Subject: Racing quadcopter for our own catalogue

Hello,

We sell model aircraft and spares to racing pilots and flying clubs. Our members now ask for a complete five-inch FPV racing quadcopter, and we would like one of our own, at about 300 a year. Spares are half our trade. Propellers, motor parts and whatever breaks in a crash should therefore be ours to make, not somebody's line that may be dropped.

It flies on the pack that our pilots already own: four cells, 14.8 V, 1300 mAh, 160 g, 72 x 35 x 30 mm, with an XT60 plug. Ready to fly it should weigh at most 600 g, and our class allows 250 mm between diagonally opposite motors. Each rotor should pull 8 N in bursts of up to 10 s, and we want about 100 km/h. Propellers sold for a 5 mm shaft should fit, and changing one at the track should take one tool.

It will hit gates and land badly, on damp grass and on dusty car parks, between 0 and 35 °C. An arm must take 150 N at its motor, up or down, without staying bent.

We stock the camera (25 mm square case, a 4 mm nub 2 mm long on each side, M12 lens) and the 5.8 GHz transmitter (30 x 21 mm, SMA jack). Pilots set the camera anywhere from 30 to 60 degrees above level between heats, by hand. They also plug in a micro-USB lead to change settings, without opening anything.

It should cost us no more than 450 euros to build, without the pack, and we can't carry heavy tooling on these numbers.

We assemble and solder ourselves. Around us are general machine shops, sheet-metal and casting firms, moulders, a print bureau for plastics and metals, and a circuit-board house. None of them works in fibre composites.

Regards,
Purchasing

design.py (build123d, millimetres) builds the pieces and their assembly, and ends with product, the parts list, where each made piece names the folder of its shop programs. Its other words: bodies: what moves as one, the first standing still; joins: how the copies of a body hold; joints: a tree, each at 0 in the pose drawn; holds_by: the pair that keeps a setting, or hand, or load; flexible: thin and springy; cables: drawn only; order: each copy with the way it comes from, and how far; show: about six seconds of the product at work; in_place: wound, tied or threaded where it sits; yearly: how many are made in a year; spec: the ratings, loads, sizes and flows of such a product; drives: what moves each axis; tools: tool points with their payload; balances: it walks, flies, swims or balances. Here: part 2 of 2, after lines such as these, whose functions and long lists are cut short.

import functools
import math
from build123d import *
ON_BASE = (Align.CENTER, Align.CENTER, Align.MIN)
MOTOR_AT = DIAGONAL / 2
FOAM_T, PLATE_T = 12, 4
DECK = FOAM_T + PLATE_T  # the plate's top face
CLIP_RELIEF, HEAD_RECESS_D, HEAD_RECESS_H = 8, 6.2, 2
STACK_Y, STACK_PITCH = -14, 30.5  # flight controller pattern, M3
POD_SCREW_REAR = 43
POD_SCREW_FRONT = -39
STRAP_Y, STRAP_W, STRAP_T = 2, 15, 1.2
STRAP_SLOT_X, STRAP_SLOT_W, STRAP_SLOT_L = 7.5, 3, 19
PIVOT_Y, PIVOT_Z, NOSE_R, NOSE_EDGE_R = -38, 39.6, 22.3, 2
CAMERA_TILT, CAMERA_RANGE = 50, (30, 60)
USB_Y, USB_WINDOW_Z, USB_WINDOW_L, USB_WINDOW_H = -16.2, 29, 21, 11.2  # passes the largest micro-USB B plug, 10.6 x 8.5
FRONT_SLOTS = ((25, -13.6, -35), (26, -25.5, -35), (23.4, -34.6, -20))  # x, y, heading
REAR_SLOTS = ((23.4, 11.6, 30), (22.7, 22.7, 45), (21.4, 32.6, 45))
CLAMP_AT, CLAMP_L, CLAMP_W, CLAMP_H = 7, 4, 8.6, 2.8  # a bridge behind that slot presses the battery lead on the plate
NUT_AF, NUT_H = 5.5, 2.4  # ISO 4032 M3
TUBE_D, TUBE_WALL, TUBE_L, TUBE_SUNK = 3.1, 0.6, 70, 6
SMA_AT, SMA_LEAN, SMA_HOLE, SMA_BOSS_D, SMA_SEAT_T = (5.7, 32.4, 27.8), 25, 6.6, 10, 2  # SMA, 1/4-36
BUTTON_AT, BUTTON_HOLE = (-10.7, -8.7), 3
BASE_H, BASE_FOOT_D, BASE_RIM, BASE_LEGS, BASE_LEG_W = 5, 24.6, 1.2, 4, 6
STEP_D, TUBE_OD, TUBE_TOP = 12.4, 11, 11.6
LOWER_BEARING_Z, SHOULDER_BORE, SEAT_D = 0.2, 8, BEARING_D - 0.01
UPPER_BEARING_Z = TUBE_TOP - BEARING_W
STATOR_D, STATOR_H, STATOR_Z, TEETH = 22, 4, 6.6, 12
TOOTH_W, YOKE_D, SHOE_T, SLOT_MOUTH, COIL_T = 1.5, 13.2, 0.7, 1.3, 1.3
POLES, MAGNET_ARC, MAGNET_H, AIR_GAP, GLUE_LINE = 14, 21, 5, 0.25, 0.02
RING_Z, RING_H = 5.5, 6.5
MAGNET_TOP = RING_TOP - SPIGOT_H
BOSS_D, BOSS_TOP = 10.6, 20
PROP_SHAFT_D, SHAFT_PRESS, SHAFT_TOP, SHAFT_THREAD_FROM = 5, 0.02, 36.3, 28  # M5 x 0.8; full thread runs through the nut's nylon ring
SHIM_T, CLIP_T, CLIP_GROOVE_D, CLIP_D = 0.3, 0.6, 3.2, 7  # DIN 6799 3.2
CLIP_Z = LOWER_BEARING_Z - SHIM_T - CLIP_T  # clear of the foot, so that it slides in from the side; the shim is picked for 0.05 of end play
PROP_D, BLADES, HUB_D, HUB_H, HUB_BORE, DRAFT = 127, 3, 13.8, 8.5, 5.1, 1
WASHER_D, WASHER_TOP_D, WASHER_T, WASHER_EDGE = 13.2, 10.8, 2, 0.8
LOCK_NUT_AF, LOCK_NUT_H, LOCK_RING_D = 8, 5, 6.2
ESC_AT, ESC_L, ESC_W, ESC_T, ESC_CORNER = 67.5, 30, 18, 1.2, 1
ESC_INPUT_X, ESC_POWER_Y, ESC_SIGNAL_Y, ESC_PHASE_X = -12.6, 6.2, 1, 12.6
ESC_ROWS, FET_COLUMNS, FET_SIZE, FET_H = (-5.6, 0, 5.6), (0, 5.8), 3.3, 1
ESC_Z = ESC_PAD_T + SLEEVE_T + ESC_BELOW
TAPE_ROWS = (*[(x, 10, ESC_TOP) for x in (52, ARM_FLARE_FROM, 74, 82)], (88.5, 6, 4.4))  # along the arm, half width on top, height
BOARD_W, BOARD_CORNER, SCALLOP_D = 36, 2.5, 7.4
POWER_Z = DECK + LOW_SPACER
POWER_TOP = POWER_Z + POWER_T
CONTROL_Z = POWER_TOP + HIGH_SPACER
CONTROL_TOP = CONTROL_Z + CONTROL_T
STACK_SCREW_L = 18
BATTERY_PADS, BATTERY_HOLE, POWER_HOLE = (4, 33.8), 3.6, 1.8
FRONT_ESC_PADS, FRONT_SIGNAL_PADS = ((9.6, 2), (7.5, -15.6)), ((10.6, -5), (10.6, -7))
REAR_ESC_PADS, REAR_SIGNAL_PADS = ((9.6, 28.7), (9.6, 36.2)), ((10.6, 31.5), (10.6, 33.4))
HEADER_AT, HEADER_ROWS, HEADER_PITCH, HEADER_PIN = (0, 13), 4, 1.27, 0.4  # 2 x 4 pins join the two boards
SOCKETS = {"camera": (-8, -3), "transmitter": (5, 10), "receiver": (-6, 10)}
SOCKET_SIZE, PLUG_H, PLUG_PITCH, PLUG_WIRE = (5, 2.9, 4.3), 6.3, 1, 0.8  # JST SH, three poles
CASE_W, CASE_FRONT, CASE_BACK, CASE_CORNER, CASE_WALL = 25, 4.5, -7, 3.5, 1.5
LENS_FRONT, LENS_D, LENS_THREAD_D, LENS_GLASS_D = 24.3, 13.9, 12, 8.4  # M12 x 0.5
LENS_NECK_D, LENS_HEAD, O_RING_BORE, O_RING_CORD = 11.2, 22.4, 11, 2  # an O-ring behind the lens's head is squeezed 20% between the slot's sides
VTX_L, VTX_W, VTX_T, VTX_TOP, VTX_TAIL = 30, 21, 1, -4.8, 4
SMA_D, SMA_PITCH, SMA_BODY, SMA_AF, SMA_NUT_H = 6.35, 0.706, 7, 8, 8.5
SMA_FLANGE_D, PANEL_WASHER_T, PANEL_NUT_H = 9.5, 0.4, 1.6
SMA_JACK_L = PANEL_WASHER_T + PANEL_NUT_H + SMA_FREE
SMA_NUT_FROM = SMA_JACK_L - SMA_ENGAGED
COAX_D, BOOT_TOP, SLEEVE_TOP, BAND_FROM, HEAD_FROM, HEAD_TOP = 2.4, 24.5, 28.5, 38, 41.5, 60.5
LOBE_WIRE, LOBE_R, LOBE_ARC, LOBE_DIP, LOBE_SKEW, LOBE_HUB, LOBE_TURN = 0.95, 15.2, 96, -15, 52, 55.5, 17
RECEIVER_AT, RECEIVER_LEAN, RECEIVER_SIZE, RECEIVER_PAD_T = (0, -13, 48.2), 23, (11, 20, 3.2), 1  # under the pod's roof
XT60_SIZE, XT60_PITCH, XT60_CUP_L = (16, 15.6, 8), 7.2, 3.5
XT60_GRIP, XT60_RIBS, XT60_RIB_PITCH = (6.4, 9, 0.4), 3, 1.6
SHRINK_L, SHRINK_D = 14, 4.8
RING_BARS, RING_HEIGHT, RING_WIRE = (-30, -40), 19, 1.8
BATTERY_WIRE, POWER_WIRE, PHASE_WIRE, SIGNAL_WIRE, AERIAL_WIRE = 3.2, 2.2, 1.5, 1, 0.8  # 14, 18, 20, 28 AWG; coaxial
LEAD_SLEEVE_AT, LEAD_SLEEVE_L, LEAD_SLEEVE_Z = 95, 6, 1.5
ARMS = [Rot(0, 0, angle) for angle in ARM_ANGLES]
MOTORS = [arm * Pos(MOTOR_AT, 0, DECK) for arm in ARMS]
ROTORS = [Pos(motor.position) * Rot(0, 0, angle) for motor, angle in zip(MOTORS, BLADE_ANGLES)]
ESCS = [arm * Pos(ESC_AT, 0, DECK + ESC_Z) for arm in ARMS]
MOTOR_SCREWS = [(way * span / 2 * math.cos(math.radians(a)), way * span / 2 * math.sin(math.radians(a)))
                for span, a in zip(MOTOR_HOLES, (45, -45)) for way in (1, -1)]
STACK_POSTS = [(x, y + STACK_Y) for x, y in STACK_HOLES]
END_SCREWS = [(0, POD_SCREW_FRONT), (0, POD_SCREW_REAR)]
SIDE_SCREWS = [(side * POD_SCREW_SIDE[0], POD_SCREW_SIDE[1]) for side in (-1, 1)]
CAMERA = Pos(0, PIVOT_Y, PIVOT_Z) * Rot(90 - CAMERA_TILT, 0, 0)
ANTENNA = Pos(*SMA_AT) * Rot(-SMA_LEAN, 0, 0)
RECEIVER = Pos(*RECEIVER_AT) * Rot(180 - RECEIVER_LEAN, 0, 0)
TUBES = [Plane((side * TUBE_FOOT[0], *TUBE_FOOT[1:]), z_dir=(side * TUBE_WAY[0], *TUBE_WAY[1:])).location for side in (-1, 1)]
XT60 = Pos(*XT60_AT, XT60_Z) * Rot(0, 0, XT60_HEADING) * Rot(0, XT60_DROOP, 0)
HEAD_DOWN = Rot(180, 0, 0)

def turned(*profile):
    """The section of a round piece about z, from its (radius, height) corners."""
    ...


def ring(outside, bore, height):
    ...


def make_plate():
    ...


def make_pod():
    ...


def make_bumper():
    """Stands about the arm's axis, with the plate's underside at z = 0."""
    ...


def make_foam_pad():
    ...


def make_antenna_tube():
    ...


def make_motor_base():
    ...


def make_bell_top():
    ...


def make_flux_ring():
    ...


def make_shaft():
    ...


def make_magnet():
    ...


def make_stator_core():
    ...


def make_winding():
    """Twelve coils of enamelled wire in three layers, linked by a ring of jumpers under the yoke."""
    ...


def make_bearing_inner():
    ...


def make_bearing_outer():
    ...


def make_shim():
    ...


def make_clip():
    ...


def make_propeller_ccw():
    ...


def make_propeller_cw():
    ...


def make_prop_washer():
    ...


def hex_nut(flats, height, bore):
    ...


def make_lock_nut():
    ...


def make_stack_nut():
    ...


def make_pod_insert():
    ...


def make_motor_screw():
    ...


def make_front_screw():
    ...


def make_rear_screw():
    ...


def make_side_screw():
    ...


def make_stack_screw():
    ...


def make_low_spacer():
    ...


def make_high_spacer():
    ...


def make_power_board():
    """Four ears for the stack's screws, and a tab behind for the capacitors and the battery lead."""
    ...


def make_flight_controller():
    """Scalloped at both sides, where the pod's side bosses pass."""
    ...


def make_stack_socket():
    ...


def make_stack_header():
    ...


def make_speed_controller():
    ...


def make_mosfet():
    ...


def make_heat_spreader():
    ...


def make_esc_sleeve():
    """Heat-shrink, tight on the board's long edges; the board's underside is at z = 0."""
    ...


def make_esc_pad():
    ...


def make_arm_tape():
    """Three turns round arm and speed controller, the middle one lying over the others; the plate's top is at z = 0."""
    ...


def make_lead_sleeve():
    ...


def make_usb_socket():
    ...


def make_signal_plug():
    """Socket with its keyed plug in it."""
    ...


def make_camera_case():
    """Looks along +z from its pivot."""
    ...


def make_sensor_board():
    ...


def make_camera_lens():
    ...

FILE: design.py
def make_lens_glass():
    with BuildPart() as glass:
        with BuildSketch(Plane.XZ):
            with BuildLine():
                Polyline((0, LENS_FRONT - 0.2), (0, LENS_FRONT - 2), (LENS_GLASS_D / 2, LENS_FRONT - 2), (LENS_GLASS_D / 2, LENS_FRONT - 1.2))
                TangentArc((0, LENS_FRONT - 0.2), (LENS_GLASS_D / 2, LENS_FRONT - 1.2), tangent=(1, 0))
            make_face()
        revolve(axis=Axis.Z)
    return glass.part


def make_lens_ring():
    with BuildPart() as o_ring:
        Torus((O_RING_BORE + O_RING_CORD) / 2, O_RING_CORD / 2)
    return o_ring.part


def make_transmitter():
    """About its SMA jack, with the pod's outer seat at z = 0."""
    middle = -SMA_AT[0]
    with BuildPart() as vtx:
        with Locations((middle, VTX_TAIL - VTX_L / 2, VTX_TOP - VTX_T)):
            Box(VTX_W, VTX_L, VTX_T, align=ON_BASE)
        with Locations((middle, VTX_TAIL - VTX_L + 7.5, VTX_TOP)):  # shield
            Box(13, 13, 1.8, align=ON_BASE)
        with Locations((0, 0, VTX_TOP)):
            Box(SMA_BODY, SMA_BODY, -VTX_TOP - SMA_SEAT_T - 1, align=ON_BASE)
            Cylinder(SMA_D / 2, SMA_JACK_L - VTX_TOP, align=ON_BASE)
        with Locations((0, 0, -SMA_SEAT_T - 1)):
            Cylinder(SMA_FLANGE_D / 2, 1, align=ON_BASE)
        with Locations((*BUTTON_AT, VTX_TOP)):
            Box(4, 4, 1.5, align=ON_BASE)
            Cylinder(1, 3.8, align=ON_BASE)
    return vtx.part


def make_panel_washer():
    return ring(SMA_FLANGE_D, SMA_HOLE, PANEL_WASHER_T)


def make_panel_nut():
    return hex_nut(SMA_AF, PANEL_NUT_H, SMA_D)


def make_antenna_nut():
    """It bottoms on the jack's end, clear of the panel nut."""
    with BuildPart() as nut:
        with Locations((0, 0, SMA_NUT_FROM)):
            add(hex_nut(SMA_AF, SMA_NUT_H - SMA_NUT_FROM - 1, SMA_D))
            Cylinder(SMA_AF / 2 - 0.1, SMA_NUT_H - SMA_NUT_FROM, align=ON_BASE)
        Cylinder(SMA_D / 2, SMA_JACK_L, align=ON_BASE, mode=Mode.SUBTRACT)
    return nut.part


def make_antenna_coax():
    with BuildPart() as coax:
        with Locations((0, 0, SMA_NUT_H)):
            Cylinder(COAX_D / 2, LOBE_HUB - 4 - SMA_NUT_H, align=ON_BASE)
    return coax.part


def make_antenna_sleeve():
    with BuildPart() as sleeve:
        revolve(turned((COAX_D / 2, SMA_NUT_H), (2, SMA_NUT_H), (2, 18), (1.6, 19), (1.6, SLEEVE_TOP), (COAX_D / 2, SLEEVE_TOP)), Axis.Z)
    return sleeve.part


def make_antenna_boot():
    with BuildPart() as boot:
        revolve(turned((2, SMA_NUT_H), (3.7, SMA_NUT_H), (3.5, 10.3), (2.6, 11.8), (2.2, BOOT_TOP), (1.6, BOOT_TOP), (1.6, 19), (2, 18)), Axis.Z)
    return boot.part


def make_antenna_band():
    return ring(COAX_D + 1, COAX_D, HEAD_FROM - BAND_FROM)


def make_antenna_head():
    """Three wire lobes on a dipped hub."""
    with BuildPart() as lobe:
        with BuildSketch(mode=Mode.PRIVATE) as fan:
            Circle(LOBE_R)
            Polygon((0, 0), (3 * LOBE_R, 0), *[Vector(3 * LOBE_R, 0).rotate(Axis.Z, a) for a in (LOBE_ARC / 2, LOBE_ARC)], align=None, mode=Mode.INTERSECT)
            fillet([v for v in fan.vertices() if math.hypot(v.X, v.Y) > 1], 1.6)
        edges = fan.edges()
        for edge in edges:
            with BuildSketch(Plane(edge @ 0, z_dir=edge % 0)):
                Circle(LOBE_WIRE / 2)
            sweep(path=edge)
    with BuildPart() as head:
        revolve(turned((COAX_D / 2, HEAD_FROM), (1.7, HEAD_FROM), (2.2, 48), (3.1, LOBE_HUB - 1.5), (3, HEAD_TOP - 2), (2.2, HEAD_TOP - 0.6),
                       (0, HEAD_TOP), (0, LOBE_HUB - 4), (COAX_D / 2, LOBE_HUB - 4)), Axis.Z)
        for k in range(3):
            add(Pos(0, 0, LOBE_HUB) * Rot(0, 0, LOBE_TURN + 120 * k) * Rot(0, -LOBE_DIP, 0) * Rot(180 - LOBE_SKEW, 0, 0) * Pos(0.4, 0.4) * lobe.part)
    return head.part


def make_receiver():
    with BuildPart() as receiver:
        Box(*RECEIVER_SIZE, align=ON_BASE)
        fillet(receiver.edges().filter_by(Axis.Y), 0.8)
    return receiver.part


def make_receiver_pad():
    with BuildPart() as pad:
        Box(RECEIVER_SIZE[0] - 2, RECEIVER_SIZE[1] - 2, RECEIVER_PAD_T, align=ON_BASE)
    return pad.part


def make_battery_plug():
    """XT60, male; its rear face is at x = 0."""
    length, width, height = XT60_SIZE
    keyed = [(-width / 2, -height / 2), (width / 2 - 2.6, -height / 2), (width / 2, -1.4), (width / 2, 1.4), (width / 2 - 2.6, height / 2), (-width / 2, height / 2)]
    pins = [(-XT60_PITCH / 2, 0), (XT60_PITCH / 2, 0)]
    with BuildPart() as plug:
        with BuildSketch(Plane.YZ):
            Polygon(*[(-y, z) for y, z in keyed[::-1]], align=None)
        extrude(amount=length)
        with BuildSketch(Plane.YZ.offset(length)):
            Polygon(*[(-y, z) for y, z in keyed[::-1]], align=None)
            offset(amount=-0.8, kind=Kind.INTERSECTION)
            with Locations(*pins):
                Circle(1.75, mode=Mode.SUBTRACT)
        extrude(amount=-length / 2, mode=Mode.SUBTRACT)
        with BuildSketch(Plane.YZ):  # solder cups
            with Locations(*pins):
                Circle(SHRINK_D / 2 - 0.4)
        extrude(amount=-XT60_CUP_L)
        for side in (-1, 1):  # a ribbed finger grip on each broad face
            with BuildSketch(Plane.XY.offset(side * height / 2)):
                with Locations((length / 4, 0.6)):
                    RectangleRounded(*XT60_GRIP[:2], 0.5)
                    with GridLocations(XT60_RIB_PITCH, 0, XT60_RIBS, 1):
                        Rectangle(XT60_RIB_PITCH / 3, XT60_GRIP[1] - 2, mode=Mode.SUBTRACT)
            extrude(amount=-side * XT60_GRIP[2], mode=Mode.SUBTRACT)
    return plug.part


def make_plug_sleeve():
    return ring(SHRINK_D, SHRINK_D - 0.8, SHRINK_L)


def make_strap():
    near, far = RING_BARS
    eye, over = RING_WIRE / 2 + STRAP_T, DECK + STRAP_T / 2
    with BuildPart() as strap:
        with BuildSketch(Plane.XZ):
            with BuildLine():
                FilletPolyline((near, RING_HEIGHT - 1.3), (near + 2, 8), (-STRAP_SLOT_X, 8), (-STRAP_SLOT_X, over), (STRAP_SLOT_X, over),
                               (STRAP_SLOT_X, STRAP_T / 2), (far + 4, STRAP_T / 2), (far - 3, 10), (far - 0.4, RING_HEIGHT - 1.3), radius=1.4)
                offset(amount=STRAP_T / 2)
            make_face()
            with Locations(*[(x, RING_HEIGHT) for x in RING_BARS]):
                Circle(eye)
                Circle(RING_WIRE / 2, mode=Mode.SUBTRACT)
        extrude(amount=STRAP_W / 2, both=True)
    return strap.part


def make_strap_ring():
    with BuildPart() as buckle:
        with BuildSketch(mode=Mode.PRIVATE) as loop:
            RectangleRounded(RING_BARS[0] - RING_BARS[1], STRAP_W + 4.6, 2)
        path = loop.wire()
        with BuildSketch(Plane(path @ 0, z_dir=path % 0)):
            Circle(RING_WIRE / 2)
        sweep(path=path)
    return buckle.part


if __name__ == "__main__":
    base, core, winding, inner, outer = make_motor_base(), make_stator_core(), make_winding(), make_bearing_inner(), make_bearing_outer()
    bell, flux_ring, magnet, shaft, shim, clip = make_bell_top(), make_flux_ring(), make_magnet(), make_shaft(), make_shim(), make_clip()
    ccw, cw, washer, lock_nut = make_propeller_ccw(), make_propeller_cw(), make_prop_washer(), make_lock_nut()
    esc, mosfet, spreader, esc_sleeve = make_speed_controller(), make_mosfet(), make_heat_spreader(), make_esc_sleeve()
    esc_pad, tape, lead_sleeve, bumper, foam, tube = make_esc_pad(), make_arm_tape(), make_lead_sleeve(), make_bumper(), make_foam_pad(), make_antenna_tube()
    motor_screw, side_screw, stack_screw, pod_insert, stack_nut = make_motor_screw(), make_side_screw(), make_stack_screw(), make_pod_insert(), make_stack_nut()
    low_spacer, high_spacer, signal_plug, plug_sleeve = make_low_spacer(), make_high_spacer(), make_signal_plug(), make_plug_sleeve()
    bearing_heights = (LOWER_BEARING_Z, UPPER_BEARING_Z)
    assembly = Compound(children=[
        Pos(0, 0, FOAM_T) * make_plate(),  # Plate-1
        Location() * make_pod(),  # Pod-1
        *[arm * Pos(0, 0, FOAM_T) * bumper for arm in ARMS],  # Bumper
        *[Pos(0, STRAP_Y, 0) * Rot(0, 0, angle) * foam for angle in (180, 0)],  # Foam pad
        *[place * Pos(0, 0, -TUBE_SUNK) * tube for place in TUBES],  # Antenna tube
        Pos(0, POD_SCREW_FRONT, FOAM_T) * HEAD_DOWN * make_front_screw(),  # Front screw-1
        Pos(0, POD_SCREW_REAR, FOAM_T) * HEAD_DOWN * make_rear_screw(),  # Rear screw-1
        *[Pos(x, y, FOAM_T) * HEAD_DOWN * side_screw for x, y in SIDE_SCREWS],  # Side screw
        *[Pos(x, y, DECK) * HEAD_DOWN * pod_insert for x, y in END_SCREWS],  # Pod insert
        *[motor * base for motor in MOTORS],  # Motor base
        *[motor * Pos(0, 0, STATOR_Z) * core for motor in MOTORS],  # Stator core
        *[motor * Pos(0, 0, STATOR_Z) * winding for motor in MOTORS],  # Winding
        *[motor * Pos(0, 0, z) * outer for motor in MOTORS for z in bearing_heights],  # Bearing outer
        *[rotor * Pos(0, 0, z) * inner for rotor in ROTORS for z in bearing_heights],  # Bearing inner
        *[motor * Pos(x, y, HEAD_RECESS_H - PLATE_T) * HEAD_DOWN * motor_screw for motor in MOTORS for x, y in MOTOR_SCREWS],  # Motor screw
        *[rotor * bell for rotor in ROTORS],  # Bell top
        *[rotor * Pos(0, 0, RING_Z) * flux_ring for rotor in ROTORS],  # Flux ring
        *[rotor * Rot(0, 0, k * 360 / POLES) * Pos(0, 0, MAGNET_TOP - MAGNET_H) * magnet for rotor in ROTORS for k in range(POLES)],  # Magnet
        *[rotor * shaft for rotor in ROTORS],  # Shaft
        *[rotor * Pos(0, 0, CLIP_Z + CLIP_T) * shim for rotor in ROTORS],  # Shim
        *[rotor * Pos(0, 0, CLIP_Z) * clip for rotor in ROTORS],  # Clip
        *[rotor * Pos(0, 0, BOSS_TOP) * ccw for rotor in ROTORS[0::2]],  # Propeller CCW
        *[rotor * Pos(0, 0, BOSS_TOP) * cw for rotor in ROTORS[1::2]],  # Propeller CW
        *[rotor * Pos(0, 0, BOSS_TOP + HUB_H) * washer for rotor in ROTORS],  # Prop washer
        *[rotor * Pos(0, 0, BOSS_TOP + HUB_H + WASHER_T) * lock_nut for rotor in ROTORS],  # Prop nut
        *[place * esc for place in ESCS],  # Speed controller
        *[place * Pos(x, y, ESC_T) * mosfet for place in ESCS for x in FET_COLUMNS for y in ESC_ROWS],  # MOSFET
        *[place * Pos(sum(FET_COLUMNS) / 2, 0, ESC_T + FET_H) * spreader for place in ESCS],  # Heat spreader
        *[place * esc_sleeve for place in ESCS],  # Controller sleeve
        *[arm * Pos(ESC_AT, 0, DECK) * esc_pad for arm in ARMS],  # Controller pad
        *[arm * Pos(0, 0, DECK) * tape for arm in ARMS],  # Arm tape
        *[arm * Pos(LEAD_SLEEVE_AT, 0, DECK + LEAD_SLEEVE_Z) * lead_sleeve for arm in ARMS],  # Lead sleeve
        Pos(0, STACK_Y, POWER_Z) * make_power_board(),  # Power board-1
        Pos(0, STACK_Y, POWER_TOP) * Pos(*HEADER_AT) * make_stack_socket(),  # Stack socket-1
        Pos(0, STACK_Y, CONTROL_Z) * make_flight_controller(),  # Flight controller-1
        Pos(0, STACK_Y, CONTROL_Z) * Pos(*HEADER_AT) * HEAD_DOWN * make_stack_header(),  # Stack header-1
        Pos(BOARD_W / 2 + 0.6, USB_Y, CONTROL_TOP) * make_usb_socket(),  # USB socket-1
        *[Pos(x, y + STACK_Y, CONTROL_TOP) * signal_plug for x, y in SOCKETS.values()],  # Signal plug
        *[Pos(x, y, FOAM_T) * HEAD_DOWN * stack_screw for x, y in STACK_POSTS],  # Stack screw
        *[Pos(x, y, DECK) * low_spacer for x, y in STACK_POSTS],  # Low spacer
        *[Pos(x, y, POWER_TOP) * high_spacer for x, y in STACK_POSTS],  # High spacer
        *[Pos(x, y, CONTROL_TOP) * Rot(0, 0, 30) * stack_nut for x, y in STACK_POSTS],  # Stack nut
        CAMERA * make_camera_case(),  # Camera case-1
        CAMERA * make_sensor_board(),  # Sensor board-1
        CAMERA * make_camera_lens(),  # Camera lens-1
        CAMERA * make_lens_glass(),  # Lens glass-1
        CAMERA * Pos(0, 0, LENS_HEAD - O_RING_CORD / 2) * make_lens_ring(),  # Lens ring-1
        ANTENNA * make_transmitter(),  # Video transmitter-1
        ANTENNA * make_panel_washer(),  # Panel washer-1
        ANTENNA * Pos(0, 0, PANEL_WASHER_T) * make_panel_nut(),  # Panel nut-1
        ANTENNA * make_antenna_nut(),  # Antenna nut-1
        ANTENNA * make_antenna_coax(),  # Antenna coax-1
        ANTENNA * make_antenna_sleeve(),  # Antenna sleeve-1
        ANTENNA * make_antenna_boot(),  # Antenna boot-1
        ANTENNA * Pos(0, 0, BAND_FROM) * make_antenna_band(),  # Antenna band-1
        ANTENNA * make_antenna_head(),  # Antenna head-1
        RECEIVER * make_receiver_pad(),  # Receiver pad-1
        RECEIVER * Pos(0, 0, RECEIVER_PAD_T) * make_receiver(),  # Receiver-1
        XT60 * make_battery_plug(),  # Battery plug-1
        *[XT60 * Pos(0, side * XT60_PITCH / 2, 0) * Rot(0, -90, 0) * plug_sleeve for side in (-1, 1)],  # Plug sleeve
        Pos(0, STRAP_Y, 0) * make_strap(),  # Strap-1
        Pos(sum(RING_BARS) / 2, STRAP_Y, RING_HEIGHT) * make_strap_ring(),  # Strap ring-1
    ])


# ======================================================================== wiring

RED, BLACK, WHITE, YELLOW = "#e0352b rubber", "black rubber", "white plastic", "yellow plastic"


def at(place, *point):
    return (place * Pos(*point)).position


def lead(d, finish, points, first=None, last=None, first_body="frame"):
    """A wire that runs smoothly through its points; first and last are its directions at the ends."""
    points = [Vector(p) for p in points]
    steps = [b - a for a, b in zip(points, points[1:])]
    ways = [Vector(first or steps[0]), *(a.normalized() * b.length + b.normalized() * a.length for a, b in zip(steps, steps[1:])), Vector(last or steps[-1])]
    return {"d": d, "finish": finish, "through": [[first_body if k == 0 else "frame", [round(v, 2) for v in p], [round(v, 3) for v in way.normalized()]]
                                                  for k, (p, way) in enumerate(zip(points, ways))]}


def corner(arm):
    """The arm's side (1 left, -1 right), whether it is a rear one, and its hand: 1 where its black lead is the one nearer the craft's middle."""
    outward = at(arm, 1, 0, 0)
    side, rear = math.copysign(1, outward.X), outward.Y > 0
    return side, rear, side if rear else -side


def arm_leads(arm):
    """Power pair, twisted signal pair and three motor leads of one arm; inside the pod the pairs climb on to the power board."""
    outward, (side, rear, hand) = at(arm, 1, 0, 0), corner(arm)
    on_arm = lambda x, y, z: at(arm, x, y, DECK + z)
    inside = lambda x, y, z: Vector(side * x, y, z)
    on_pad = lambda pad, wire: inside(pad[0], pad[1] + STACK_Y, POWER_TOP + wire / 2)
    slots, pads = (REAR_SLOTS, REAR_ESC_PADS) if rear else (FRONT_SLOTS, FRONT_ESC_PADS)
    board, low = ESC_Z + ESC_T, DECK + POWER_WIRE / 2 + 0.4
    inner, outer = [(*slot[:2], low) for slot in slots[::2]]
    if rear:
        climbs = ([inner, (18.5, 10.4, 19.1), (12.6, 12.7, 21.7)], [outer, (18, 29.8, 18.2), (11.8, 24.2, 21.7)])
    else:
        climbs = ([inner, (20.2, -11.2, 18.6), (12.6, -11.5, 21.7)], [(21, -34.5, 18.1), (18.8, -34.2, 18.7), (11.3, -32.1, 21.8)])
    leads = []
    for edge, climb, pad in zip((-hand, hand), climbs, pads):
        leads.append(lead(POWER_WIRE, RED if edge > 0 else BLACK, [
            on_arm(ESC_AT + ESC_INPUT_X, edge * ESC_POWER_Y, board + POWER_WIRE / 2), on_arm(TAPE_ROWS[0][0], edge * (ESC_POWER_Y + 0.2), board + POWER_WIRE / 2),
            *([] if edge == hand and not rear else [on_arm(44.5, edge * 7.4, 3.8 if rear and edge != hand else 2.6)]),
            *[inside(*p) for p in climb], on_pad(pad, POWER_WIRE)], first=-outward))
    for k, (finish, pad) in enumerate(zip((WHITE, BLACK), REAR_SIGNAL_PADS if rear else FRONT_SIGNAL_PADS)):
        way = 1 - 2 * k
        twist = [on_arm(49.8 - 2.6 * n, way * 0.6 * math.cos(n * math.pi / 2), height + way * 0.6 * math.sin(n * math.pi / 2))
                 for n, height in enumerate((3.9, 3, 2.2, 1.6, 1.4, 1.4, 1.4) if rear else (3.9, 3, 2.2, 1.7, 1.5))]
        beside, over = on_arm(0, way * 0.6 * (-1 if rear else 1), -DECK), way * 0.6 * (side < 0)  # on the right the pair crosses once more
        if rear:
            rise = [inside(20.5, 20.5, DECK + 1.9 - over) + beside * (side > 0), inside(15, pad[1] + STACK_Y, 20.8)]
        else:
            rise = [inside(23.4, -24, DECK + 1.6 + over) + beside * (side > 0), inside(15.5, pad[1] + STACK_Y - 0.5, 20.8)]
        leads.append(lead(SIGNAL_WIRE, finish, [on_arm(ESC_AT + ESC_INPUT_X, way * ESC_SIGNAL_Y, board + SIGNAL_WIRE / 2), *twist, *rise, on_pad(pad, SIGNAL_WIRE)], first=-outward))
    for k, row in enumerate(ESC_ROWS):
        y = (k - 1) * (PHASE_WIRE + 0.1)
        leads.append(lead(PHASE_WIRE, BLACK, [
            on_arm(ESC_AT + ESC_PHASE_X, row, board + PHASE_WIRE / 2), on_arm(86.5, (row + y) / 2, 3.7), on_arm(LEAD_SLEEVE_AT - LEAD_SLEEVE_L / 2, y, LEAD_SLEEVE_Z),
            on_arm(LEAD_SLEEVE_AT + LEAD_SLEEVE_L / 2, y, LEAD_SLEEVE_Z), on_arm(MOTOR_AT - 9, y, STATOR_Z - COIL_T - 0.5)], first=outward, last=outward + Vector(0, 0, 1.4)))
    return leads


def battery_leads():
    top, low = POWER_TOP + BATTERY_WIRE / 2, DECK + CLAMP_H / 2
    routes = ((1, RED, -1, [(12.8, 59.5, 15.8), (10.6, 47.2, low + 0.4), (7.4, 41, low), (4.4, 35.4, low + 0.5), (-1.2, 25.4, top)]),
              (-1, BLACK, 1, [(19.2, 62.5, 15.2), (18, 53, 17.5), (13.8, 45, low + 0.3), (9.2, 37.2, low), (4.4, 24.5, top)]))
    return [lead(BATTERY_WIRE, finish, [at(XT60, -XT60_CUP_L, pin * XT60_PITCH / 2, 0), at(XT60, -SHRINK_L, pin * XT60_PITCH / 2, 0), *points,
                                        (pad * BATTERY_PADS[0], BATTERY_PADS[1] + STACK_Y, top)]) for pin, finish, pad, points in routes]


def pod_leads():
    """Three wires each to camera, transmitter and receiver, and the receiver's two aerials, which stay in the pod.

    The three leads lie in loops, so that the pod lifts 50 mm with their plugs in."""
    under_receiver = RECEIVER_PAD_T + RECEIVER_SIZE[2]
    routes = {
        "camera": (at(CAMERA, 0, 8, CASE_BACK - 1), [(0, -21, 34.4), (-0.3, -13.5, 32.4), (-1, -9.4, 36.2), (-2, -13.2, 40), (-3, -17, 36.2), (-4, -13.2, 32.4),
                                                     (-5, -9.4, 36.2), (-6.2, -13.2, 40), (-7.6, -16.8, 37)]),
        "transmitter": (at(ANTENNA, -SMA_AT[0], VTX_TAIL - VTX_L, VTX_TOP - VTX_T / 2),
                        [(0, 2, 34.6), (0.4, -4, 32.6), (3.6, -11, 31), (6.6, -19.5, 32.4), (8, -22.6, 37.4), (8.4, -18, 41.4), (7.4, -10.5, 39.6), (5.4, -5.2, 36.6)]),
        "receiver": (at(RECEIVER, -3.5, -5, under_receiver),
                     [(-5.9, -14.5, 41.7), (-11.3, -22.2, 43), (-14.9, -28.7, 40), (-15.4, -30.2, 36.1), (-15, -26.9, 32.3), (-14.1, -18.2, 33.6), (-11, -11.4, 36.3), (-7.4, -6.1, 37.3)])}
    leads = []
    for name, (start, loop) in routes.items():
        plug = (SOCKETS[name][0], SOCKETS[name][1] + STACK_Y, CONTROL_TOP + PLUG_H)
        for pole, finish in zip((-1, 0, 1), (YELLOW, BLACK, RED)):
            leads.append(lead(PLUG_WIRE, finish, [Vector(p) + Vector(pole * PLUG_PITCH, 0, 0) for p in (start, *loop, plug)], last=(0, 0, -1),
                              first_body="camera" if name == "camera" else "frame"))
    for side, place in zip((-1, 1), TUBES):
        leads.append(lead(AERIAL_WIRE, "grey plastic", [at(RECEIVER, side * 1.5, -RECEIVER_SIZE[1] / 2, under_receiver - 1), (side * 2.4, -2.8, 38.4), (side * 5.4, -2.2, 36.9),
                                                        at(place, 0, 0, -TUBE_SUNK - 1), at(place, 0, 0, 0), at(place, 0, 0, TUBE_L - TUBE_SUNK - 3)]))
    return leads


# ======================================================================== product

ROTOR_NAMES = ("front right rotor", "front left rotor", "rear left rotor", "rear right rotor")
UP, DOWN = [0, 0, 1], [0, 0, -1]
ORANGE, PROP_ORANGE = "#ff9a10 plastic", "#ff7f2a plastic"
ANTENNA_WAY = list(at(ANTENNA, 0, 0, 1) - ANTENNA.position)
LENS_WAY = at(CAMERA, 0, 0, 1) - CAMERA.position
STATOR, BEARING = "wound stator 2204, 12 slots, 2300 rpm/V, 18 A, 24 A for 10 s", "BEARING 684"
FPV_CAMERA, CLOVERLEAF = "FPV camera 600 TVL 5 V 0.4 W with 2.8 mm lens", "cloverleaf antenna 5.8 GHz with SMA plug"
STRAP = "hook-and-loop battery strap 15 x 200 with ring"


def copies(name, arm=0, each=1):
    """The copies of a piece that belong to one arm."""
    return [f"{name}-{arm * each + k + 1}" for k in range(each)]


def prop_of(arm):
    return f"Propeller {('CCW', 'CW')[arm % 2]}-{arm // 2 + 1}"


def thread(male, d, pitch, start, end):
    return [{"male": male, "d": d, "pitch": pitch, "from": [0, 0, start], "to": [0, 0, end]}]


def put(names, way=None, travel=30):
    return {"put": names, "from": [round(v, 4) for v in way], "travel": travel} if way else {"put": names}

def arm_joins(k):
    n = k + 1
    fets = copies("MOSFET", k, 6)
    return [[f"Stator core-{n}", f"Motor base-{n}", "glue"],  # pushed on to its step with retaining compound
            *[[race, f"Motor base-{n}", "press"] for race in copies("Bearing outer", k, 2)],
            [copies("Bearing inner", k, 2)[1], f"Shaft-{n}", "press"],  # up to the collar; the lower ring slides on its journal and bears on the shim
            [f"Shaft-{n}", f"Bell top-{n}", "press"],  # the propeller's nut also clamps the bell on the shaft's flange
            [f"Flux ring-{n}", f"Bell top-{n}", "glue"], [f"Clip-{n}", f"Shaft-{n}", "snap"],
            *[[one, f"Flux ring-{n}", "glue"] for one in copies("Magnet", k, POLES)],  # each in its seat of the comb, north and south poles inward in turn
            *[[fet, f"Speed controller-{n}", "solder"] for fet in fets], *[[f"Heat spreader-{n}", fet, "glue"] for fet in fets],
            [f"Controller sleeve-{n}", f"Speed controller-{n}", "press"],  # slid on loose and shrunk with heat
            [f"Controller pad-{n}", f"Controller sleeve-{n}", "glue"],
            [f"Controller pad-{n}", "Plate-1", "glue"], [f"Arm tape-{n}", "Plate-1", "glue"],
            [f"Bumper-{n}", "Plate-1", "snap"]]  # stretched over the arm's widest place, 0.8 a side


def arm_steps(k):
    n, outward = k + 1, at(ARMS[k], 1, 0, 0)
    bearing = lambda i: [copies("Bearing outer", k, 2)[i], copies("Bearing inner", k, 2)[i]]
    return [
        {"group": f"bell {n}", "steps": [put([f"Bell top-{n}"]), put([f"Shaft-{n}"], DOWN), put([f"Flux ring-{n}"], DOWN, 10),
                                         put(copies("Magnet", k, POLES), DOWN, 12)]},  # then balanced to 0.1 g mm with dabs of putty
        {"group": f"motor {n}", "steps": [put([f"Motor base-{n}"]), put(bearing(1), UP, 10), put([f"Stator core-{n}", f"Winding-{n}"], UP, 10),
                                          put([f"@bell {n}"], UP, 20),  # a tube through the empty lower seat is the anvil under the upper inner ring
                                          put(bearing(0), DOWN, 10),  # pressed by its outer ring, with the base screwed to the nest by its four holes
                                          put([f"Shim-{n}"], DOWN, 5),
                                          {"put": [f"Clip-{n}"], "path": [list(at(ROTORS[k], -CLIP_D + 1, 0, 0) - ROTORS[k].position), [0, 0, -5]]}]},
        {"group": f"controller {n}", "steps": [put([f"Speed controller-{n}"]), put(copies("MOSFET", k, 6), UP, 5),  # reflowed with the other parts
                                               put([f"Heat spreader-{n}"], UP, 5),
                                               # on the bench, the motor's three leads and both pairs are soldered to the open board; the sleeve then comes over the pairs
                                               put([f"Controller sleeve-{n}"], -outward, 35)]},
        # motor and controller, now wired together, go on the arm
        put([f"@motor {n}"], UP, 15), put(copies("Motor screw", k, 4), DOWN, 12),  # with threadlocker
        put([f"Controller pad-{n}"], UP, 5), put([f"@controller {n}"], UP, 5), put([f"Lead sleeve-{n}"], -outward, 2),
        {"put": [f"Arm tape-{n}"], "in_place": "wound"}]


product = {
    "name": "Five-inch FPV racing quadcopter",
    "yearly": 300,
    "pieces": {
        "Plate": {"folder": "plate", "material": "aluminium 7075-T6", "finish": "#1c1c1e anodised"},
        "Pod": {"folder": "pod", "material": "PA12", "finish": ORANGE},
        "Bumper": {"folder": "bumper", "material": "TPU", "finish": ORANGE},
        "Foam pad": {"folder": "foam_pad", "material": "foam", "finish": "black foam"},
        "Antenna tube": {"folder": "antenna_tube", "material": "PP", "finish": "#ff5cc8 plastic"},
        "Motor base": {"folder": "motor_base", "material": "aluminium 6061-T6", "finish": "#202022 anodised",
                       "threads": [{"male": False, "d": 3, "pitch": 0.5, "from": [x, y, 0], "to": [x, y, BASE_H]} for x, y in MOTOR_SCREWS]},
        "Bell top": {"folder": "bell_top", "material": "aluminium 6061-T6", "finish": "#202022 anodised"},
        "Flux ring": {"folder": "flux_ring", "material": "mild steel S235", "finish": "blackened steel"},
        "Shaft": {"folder": "shaft", "material": "alloy steel 42CrMo4", "finish": "blackened steel", "threads": thread(True, PROP_SHAFT_D, 0.8, SHAFT_TOP, SHAFT_THREAD_FROM)},
        "Propeller CCW": {"folder": "propeller_ccw", "material": "PA6-GF30", "finish": PROP_ORANGE},
        "Propeller CW": {"folder": "propeller_cw", "material": "PA6-GF30", "finish": PROP_ORANGE},
        "Prop washer": {"folder": "prop_washer", "material": "aluminium 6061-T6", "finish": "#202022 anodised"},
        "Speed controller": {"folder": "speed_controller", "material": "FR4", "finish": "black plastic"},
        "Heat spreader": {"folder": "heat_spreader", "material": "aluminium 5052-H32", "finish": "aluminium"},
        "Controller pad": {"folder": "controller_pad", "material": "foam", "finish": "white foam"},
        "Receiver pad": {"folder": "receiver_pad", "material": "foam", "finish": "white foam"},
        "Power board": {"folder": "power_board", "material": "FR4", "finish": "black plastic"},
        "Flight controller": {"folder": "flight_controller", "material": "FR4", "finish": "black plastic"},
        "Stator core": {"bought": STATOR, "material": "electrical steel M270-35A", "finish": "#4b5540 paint", "grams": 4.4},
        "Winding": {"bought": STATOR, "material": "copper", "finish": "copper", "grams": 3.6},
        "Magnet": {"bought": "neodymium arc magnet N48SH 4.4 x 5 x 1.4", "material": "steel", "finish": "nickel", "grams": 0.24},
        "Bearing outer": {"bought": BEARING}, "Bearing inner": {"bought": BEARING},
        "Shim": {"bought": "brass shim washer 4.1 x 6 x 0.3", "material": "brass C260", "finish": "brass"},
        "Clip": {"bought": "DIN6799 3.2"},
        "Prop nut": {"bought": "nylon-insert lock nut DIN 985 M5", "material": "steel", "finish": "blackened steel", "threads": thread(False, PROP_SHAFT_D, 0.8, 0, LOCK_NUT_H)},
        "Motor screw": {"bought": "ISO7380 M3x6", "finish": "blackened steel"},
        "Front screw": {"bought": "ISO7380 M3x10", "finish": "zinc steel"},
        "Rear screw": {"bought": "ISO7380 M3x12", "finish": "zinc steel"},
        "Side screw": {"bought": "thread-forming button head screw M3 x 10", "material": "steel", "finish": "zinc steel", "threads": thread(True, 3, -0.5, 0, -10)},
        "Pod insert": {"bought": "INSERT M3x4"},
        "Stack screw": {"bought": "nylon pan head screw M3 x 18", "material": "PA6", "finish": "black plastic", "threads": thread(True, 3, 0.5, 0, -STACK_SCREW_L)},
        "Stack nut": {"bought": "nylon hexagon nut M3", "material": "PA6", "finish": "black plastic", "threads": thread(False, 3, 0.5, 0, NUT_H)},
        "Low spacer": {"bought": "nylon spacer 5 x 3.2 x 3", "material": "PA6", "finish": "black plastic"},
        "High spacer": {"bought": "nylon spacer 5 x 3.2 x 5", "material": "PA6", "finish": "black plastic"},
        "MOSFET": {"bought": "N-channel MOSFET CSD17581Q3A 30 V 60 A", "finish": "black plastic", "grams": 0.05},
        "Stack socket": {"bought": "board socket 2 x 4, pitch 1.27, 1 A", "finish": "black plastic", "grams": 0.1},
        "Stack header": {"bought": "pin header 2 x 4, pitch 1.27, 1 A", "finish": "black plastic", "grams": 0.1},
        "Controller sleeve": {"bought": "heat-shrink sleeve 16 mm", "material": "PVC", "finish": "black plastic", "flexible": True},
        "Arm tape": {"bought": "PVC insulating tape 19 mm", "material": "PVC", "finish": "#161618 plastic", "flexible": True},
        "Lead sleeve": {"bought": "heat-shrink sleeve 5 mm", "material": "PVC", "finish": "black plastic", "flexible": True},
        "Plug sleeve": {"bought": "heat-shrink sleeve 6 mm", "material": "PVC", "finish": "#d9404a plastic", "flexible": True},
        "USB socket": {"bought": "micro-USB B socket", "finish": "nickel", "grams": 0.3},
        "Signal plug": {"bought": "JST SH socket and plug, 3 poles, 1 A", "finish": "white plastic", "grams": 0.15},
        "Camera case": {"bought": FPV_CAMERA, "material": "ABS", "finish": "black plastic", "grams": 5},
        "Sensor board": {"bought": FPV_CAMERA, "finish": "green plastic", "grams": 3},
        "Camera lens": {"bought": FPV_CAMERA, "material": "ABS", "finish": "#26282b plastic", "grams": 3.7},
        "Lens glass": {"bought": FPV_CAMERA, "material": "glass", "finish": "#27456e paint", "grams": 0.3},
        "Lens ring": {"bought": "ORING 11x2", "material": "silicone", "finish": "black rubber"},
        "Video transmitter": {"bought": "video transmitter 5.8 GHz 200 mW, 5 V 1.8 W, SMA", "finish": "nickel", "grams": 7.5, "threads": thread(True, SMA_D, SMA_PITCH, SMA_JACK_L, -SMA_SEAT_T)},
        "Panel washer": {"bought": "SMA toothed lock washer 9.5 x 6.6 x 0.4", "material": "phosphor bronze", "finish": "gold"},
        "Panel nut": {"bought": "SMA bulkhead nut 1/4-36, 8 x 1.6", "material": "brass C360", "finish": "gold", "threads": thread(False, SMA_D, SMA_PITCH, 0, PANEL_NUT_H)},
        "Antenna nut": {"bought": CLOVERLEAF, "material": "brass C360", "finish": "gold", "grams": 1.5, "threads": thread(False, SMA_D, SMA_PITCH, SMA_NUT_FROM, SMA_JACK_L)},
        "Antenna coax": {"bought": CLOVERLEAF, "finish": "#d9a58f plastic", "grams": 1},
        "Antenna sleeve": {"bought": CLOVERLEAF, "finish": "#2f6db5 plastic", "grams": 0.4},
        "Antenna boot": {"bought": CLOVERLEAF, "finish": "clear", "grams": 0.3},
        "Antenna band": {"bought": CLOVERLEAF, "finish": "#b03a3a plastic", "grams": 0.1},
        "Antenna head": {"bought": CLOVERLEAF, "finish": "black plastic", "grams": 2},
        "Receiver": {"bought": "radio receiver 2.4 GHz, SBUS, 5 V 0.2 W", "finish": "#2a5d3a plastic", "grams": 2},
        "Battery plug": {"bought": "XT60 battery plug, 60 A, 100 A peak", "material": "PA6", "finish": "#f2c24e plastic", "grams": 3.6},
        "Strap": {"bought": STRAP, "material": "fabric", "finish": "black fabric", "grams": 2.5},
        "Strap ring": {"bought": STRAP, "material": "steel", "finish": "chrome", "grams": 1.1},
    },
    "bodies": {
        "frame": ["Plate-1"],
        **{name: [prop_of(k), *copies("Magnet", k, POLES), *copies("Bearing inner", k, 2),
                  *[f"{piece}-{k + 1}" for piece in ("Bell top", "Flux ring", "Shaft", "Shim", "Clip", "Prop washer", "Prop nut")]] for k, name in enumerate(ROTOR_NAMES)},
        "camera": ["Camera case-1", "Sensor board-1", "Camera lens-1", "Lens glass-1", "Lens ring-1"],
    },
    "joins": [
        *[join for k in range(4) for join in arm_joins(k)],
        *[[pad, "Plate-1", "glue"] for pad in copies("Foam pad", each=2)], ["Receiver pad-1", "Pod-1", "glue"], ["Receiver-1", "Receiver pad-1", "glue"],
        *[[tube, "Pod-1", "press"] for tube in copies("Antenna tube", each=2)],
        *[[insert, "Pod-1", "press"] for insert in copies("Pod insert", each=2)],  # pressed in hot
        ["Stack socket-1", "Power board-1", "solder"], ["Stack header-1", "Flight controller-1", "solder"],
        *[[part, "Flight controller-1", "solder"] for part in ("USB socket-1", *copies("Signal plug", each=3))],  # only the sockets are soldered; the plugs pull out
        *[[sleeve, "Battery plug-1", "press"] for sleeve in copies("Plug sleeve", each=2)],  # shrunk on with heat
        ["Strap-1", "Plate-1", "tie"],  # threaded through two slots and closed by its hooks and loops
        ["Camera case-1", "Pod-1", "snap"],
    ],
    "joints": [
        *[{"name": name, "type": "hinge", "on": "frame", "moves": name, "at": list(at(motor, 0, 0, TUBE_TOP / 2)), "axis": UP} for name, motor in zip(ROTOR_NAMES, MOTORS)],
        {"name": "camera tilt", "type": "hinge", "on": "frame", "moves": "camera", "at": [0, PIVOT_Y, PIVOT_Z], "axis": [-1, 0, 0],
         "range": [min(CAMERA_RANGE) - CAMERA_TILT, max(CAMERA_RANGE) - CAMERA_TILT], "holds_by": ["Lens ring-1", "Pod-1"]},  # 30 to 60 degrees above level
    ],
    # 2300 rpm/V gives 4.15 mN m an ampere: 0.05 N m at 12 A, and 34,000 rpm idle on 14.8 V. At the controller's limit of 24 A,
    #   less 1 A for the iron, it gives 0.095 N m, with which the propeller pulls 8 N at 20,000 rpm; the craft hovers on 4 A a motor.
    "drives": [{"joint": name, "by": [f"Stator core-{k + 1}", f"Magnet-{k * POLES + 1}"], "rated": 0.05, "peak": 0.095, "speed": 204000, "brake": False} for k, name in enumerate(ROTOR_NAMES)],
    "tools": [{"on": "Plate-1", "at": [0, 0, 0], "payload_kg": 0.16}],  # no tool: the 1300 mAh battery in its strap
    "balances": True,
    # Battery rail: four-cell pack, 14.8 V (16.8 V full), 96 A peak, from the XT60 plug by 14 AWG to the power board; pulling the plug cuts all drives.
    #   The power board has 360 uF of 35 V polymer capacitors and an 18 V suppressor on it; MOSFETs are rated 30 V, and their gates are driven from 12 V.
    #   Racing craft have no fuse or switch; the flight controller reads the pack's voltage and sounds its buzzer when it is low.
    #   Each speed controller takes 24 A at most from it by an 18 AWG pair, measured on its shunt, and drives its motor by three 20 AWG leads;
    #   it brakes electrically and reads the back-EMF.
    # 5 V rail: step-down converter on the power board, 2 A, through the stack's header (with battery sense) to the flight controller,
    #   and from its three sockets to camera (80 mA, video), transmitter (350 mA, video) and receiver (40 mA, SBUS).
    # 3.3 V rails: a regulator on the flight controller (processor and gyro, 60 mA), which alone can run on USB, and one on each speed controller (10 mA).
    # Throttle: four timer outputs of the flight controller, by the header and the twisted pairs; its firmware stops the motors on disarming or loss of radio.
    "cables": [*[one for arm in ARMS for one in arm_leads(arm)], *battery_leads(), *pod_leads()],
    "order": [
        put(["Plate-1"]),
        *[step for k in range(4) for step in arm_steps(k)],
        put(["Strap ring-1"], UP), {"put": ["Strap-1"], "in_place": "threaded"},
        put(copies("Stack screw", each=4), DOWN), put(copies("Low spacer", each=4), UP),
        {"group": "power board", "steps": [put(["Power board-1"]), put(["Stack socket-1"], UP, 10)]}, put(["@power board"], UP),
        {"group": "battery lead", "steps": [put(["Battery plug-1"]), put(copies("Plug sleeve", each=2), XT60.position - at(XT60, 1, 0, 0), 10)]},
        put(["@battery lead"], UP),  # its two leads and the arms' eight pairs are now soldered, from above, to the open power board
        put(copies("High spacer", each=4), UP),
        {"group": "flight controller", "steps": [put(["Flight controller-1"]), put(["USB socket-1", *copies("Signal plug", each=3)], UP, 10), put(["Stack header-1"], DOWN, 10)]},
        put(["@flight controller"], UP), put(copies("Stack nut", each=4), UP, 10),  # it only plugs in
        {"group": "camera", "steps": [put(["Camera case-1", "Sensor board-1", "Camera lens-1", "Lens glass-1"]), put(["Lens ring-1"], LENS_WAY, 10)]},
        {"group": "pod", "steps": [
            put(["Pod-1"]), put(copies("Pod insert", each=2), DOWN, 10),
            {"put": ["@camera"], "path": [list(LENS_WAY * -8), [0, 12, -1], [0, 8, -11], [0, 0, -35]]},
            put(["Video transmitter-1"], [-v for v in ANTENNA_WAY]), put(["Panel washer-1"], ANTENNA_WAY, 12), put(["Panel nut-1"], ANTENNA_WAY, 12),
            put([f"Antenna {part}-1" for part in ("nut", "coax", "sleeve", "boot", "band", "head")], ANTENNA_WAY, 12),
            put(["Receiver pad-1"], DOWN, 40), put(["Receiver-1"], DOWN, 40),  # its aerials are fed out through the bosses, and the tubes pushed over them
            *[put([f"Antenna tube-{k + 1}"], at(place, 0, 0, 1) - place.position, 12) for k, place in enumerate(TUBES)]]},
        put(["@pod"], UP, 50),  # its three plugs go in while it is held up
        put(["Front screw-1", "Rear screw-1", *copies("Side screw", each=2)], DOWN, 15),  # threadlocker in the two inserts
        *[put([f"Bumper-{k + 1}"], at(arm, 1, 0, 0), 45) for k, arm in enumerate(ARMS)],
        put(copies("Foam pad", each=2), DOWN),
        put([prop_of(k) for k in range(4)], UP), put(copies("Prop washer", each=4), UP, 12), put(copies("Prop nut", each=4), UP, 12),
    ],
    "show": [
        {"move": {"camera tilt": -20}, "seconds": 0.8},
        {"move": {"camera tilt": 10}, "seconds": 0.8},
        {"move": {"camera tilt": 0, **{name: 360 * (-1) ** k for k, name in enumerate(ROTOR_NAMES)}}, "seconds": 1.4},
        {"move": {name: 3600 * (-1) ** k for k, name in enumerate(ROTOR_NAMES)}, "seconds": 3, "steady": True},
    ],
    "spec": {"grams": 365, "volts": 14.8,
             "loads": [{"on": f"Prop washer-{k + 1}", "newtons": 8, "way": UP} for k in range(4)]},
}
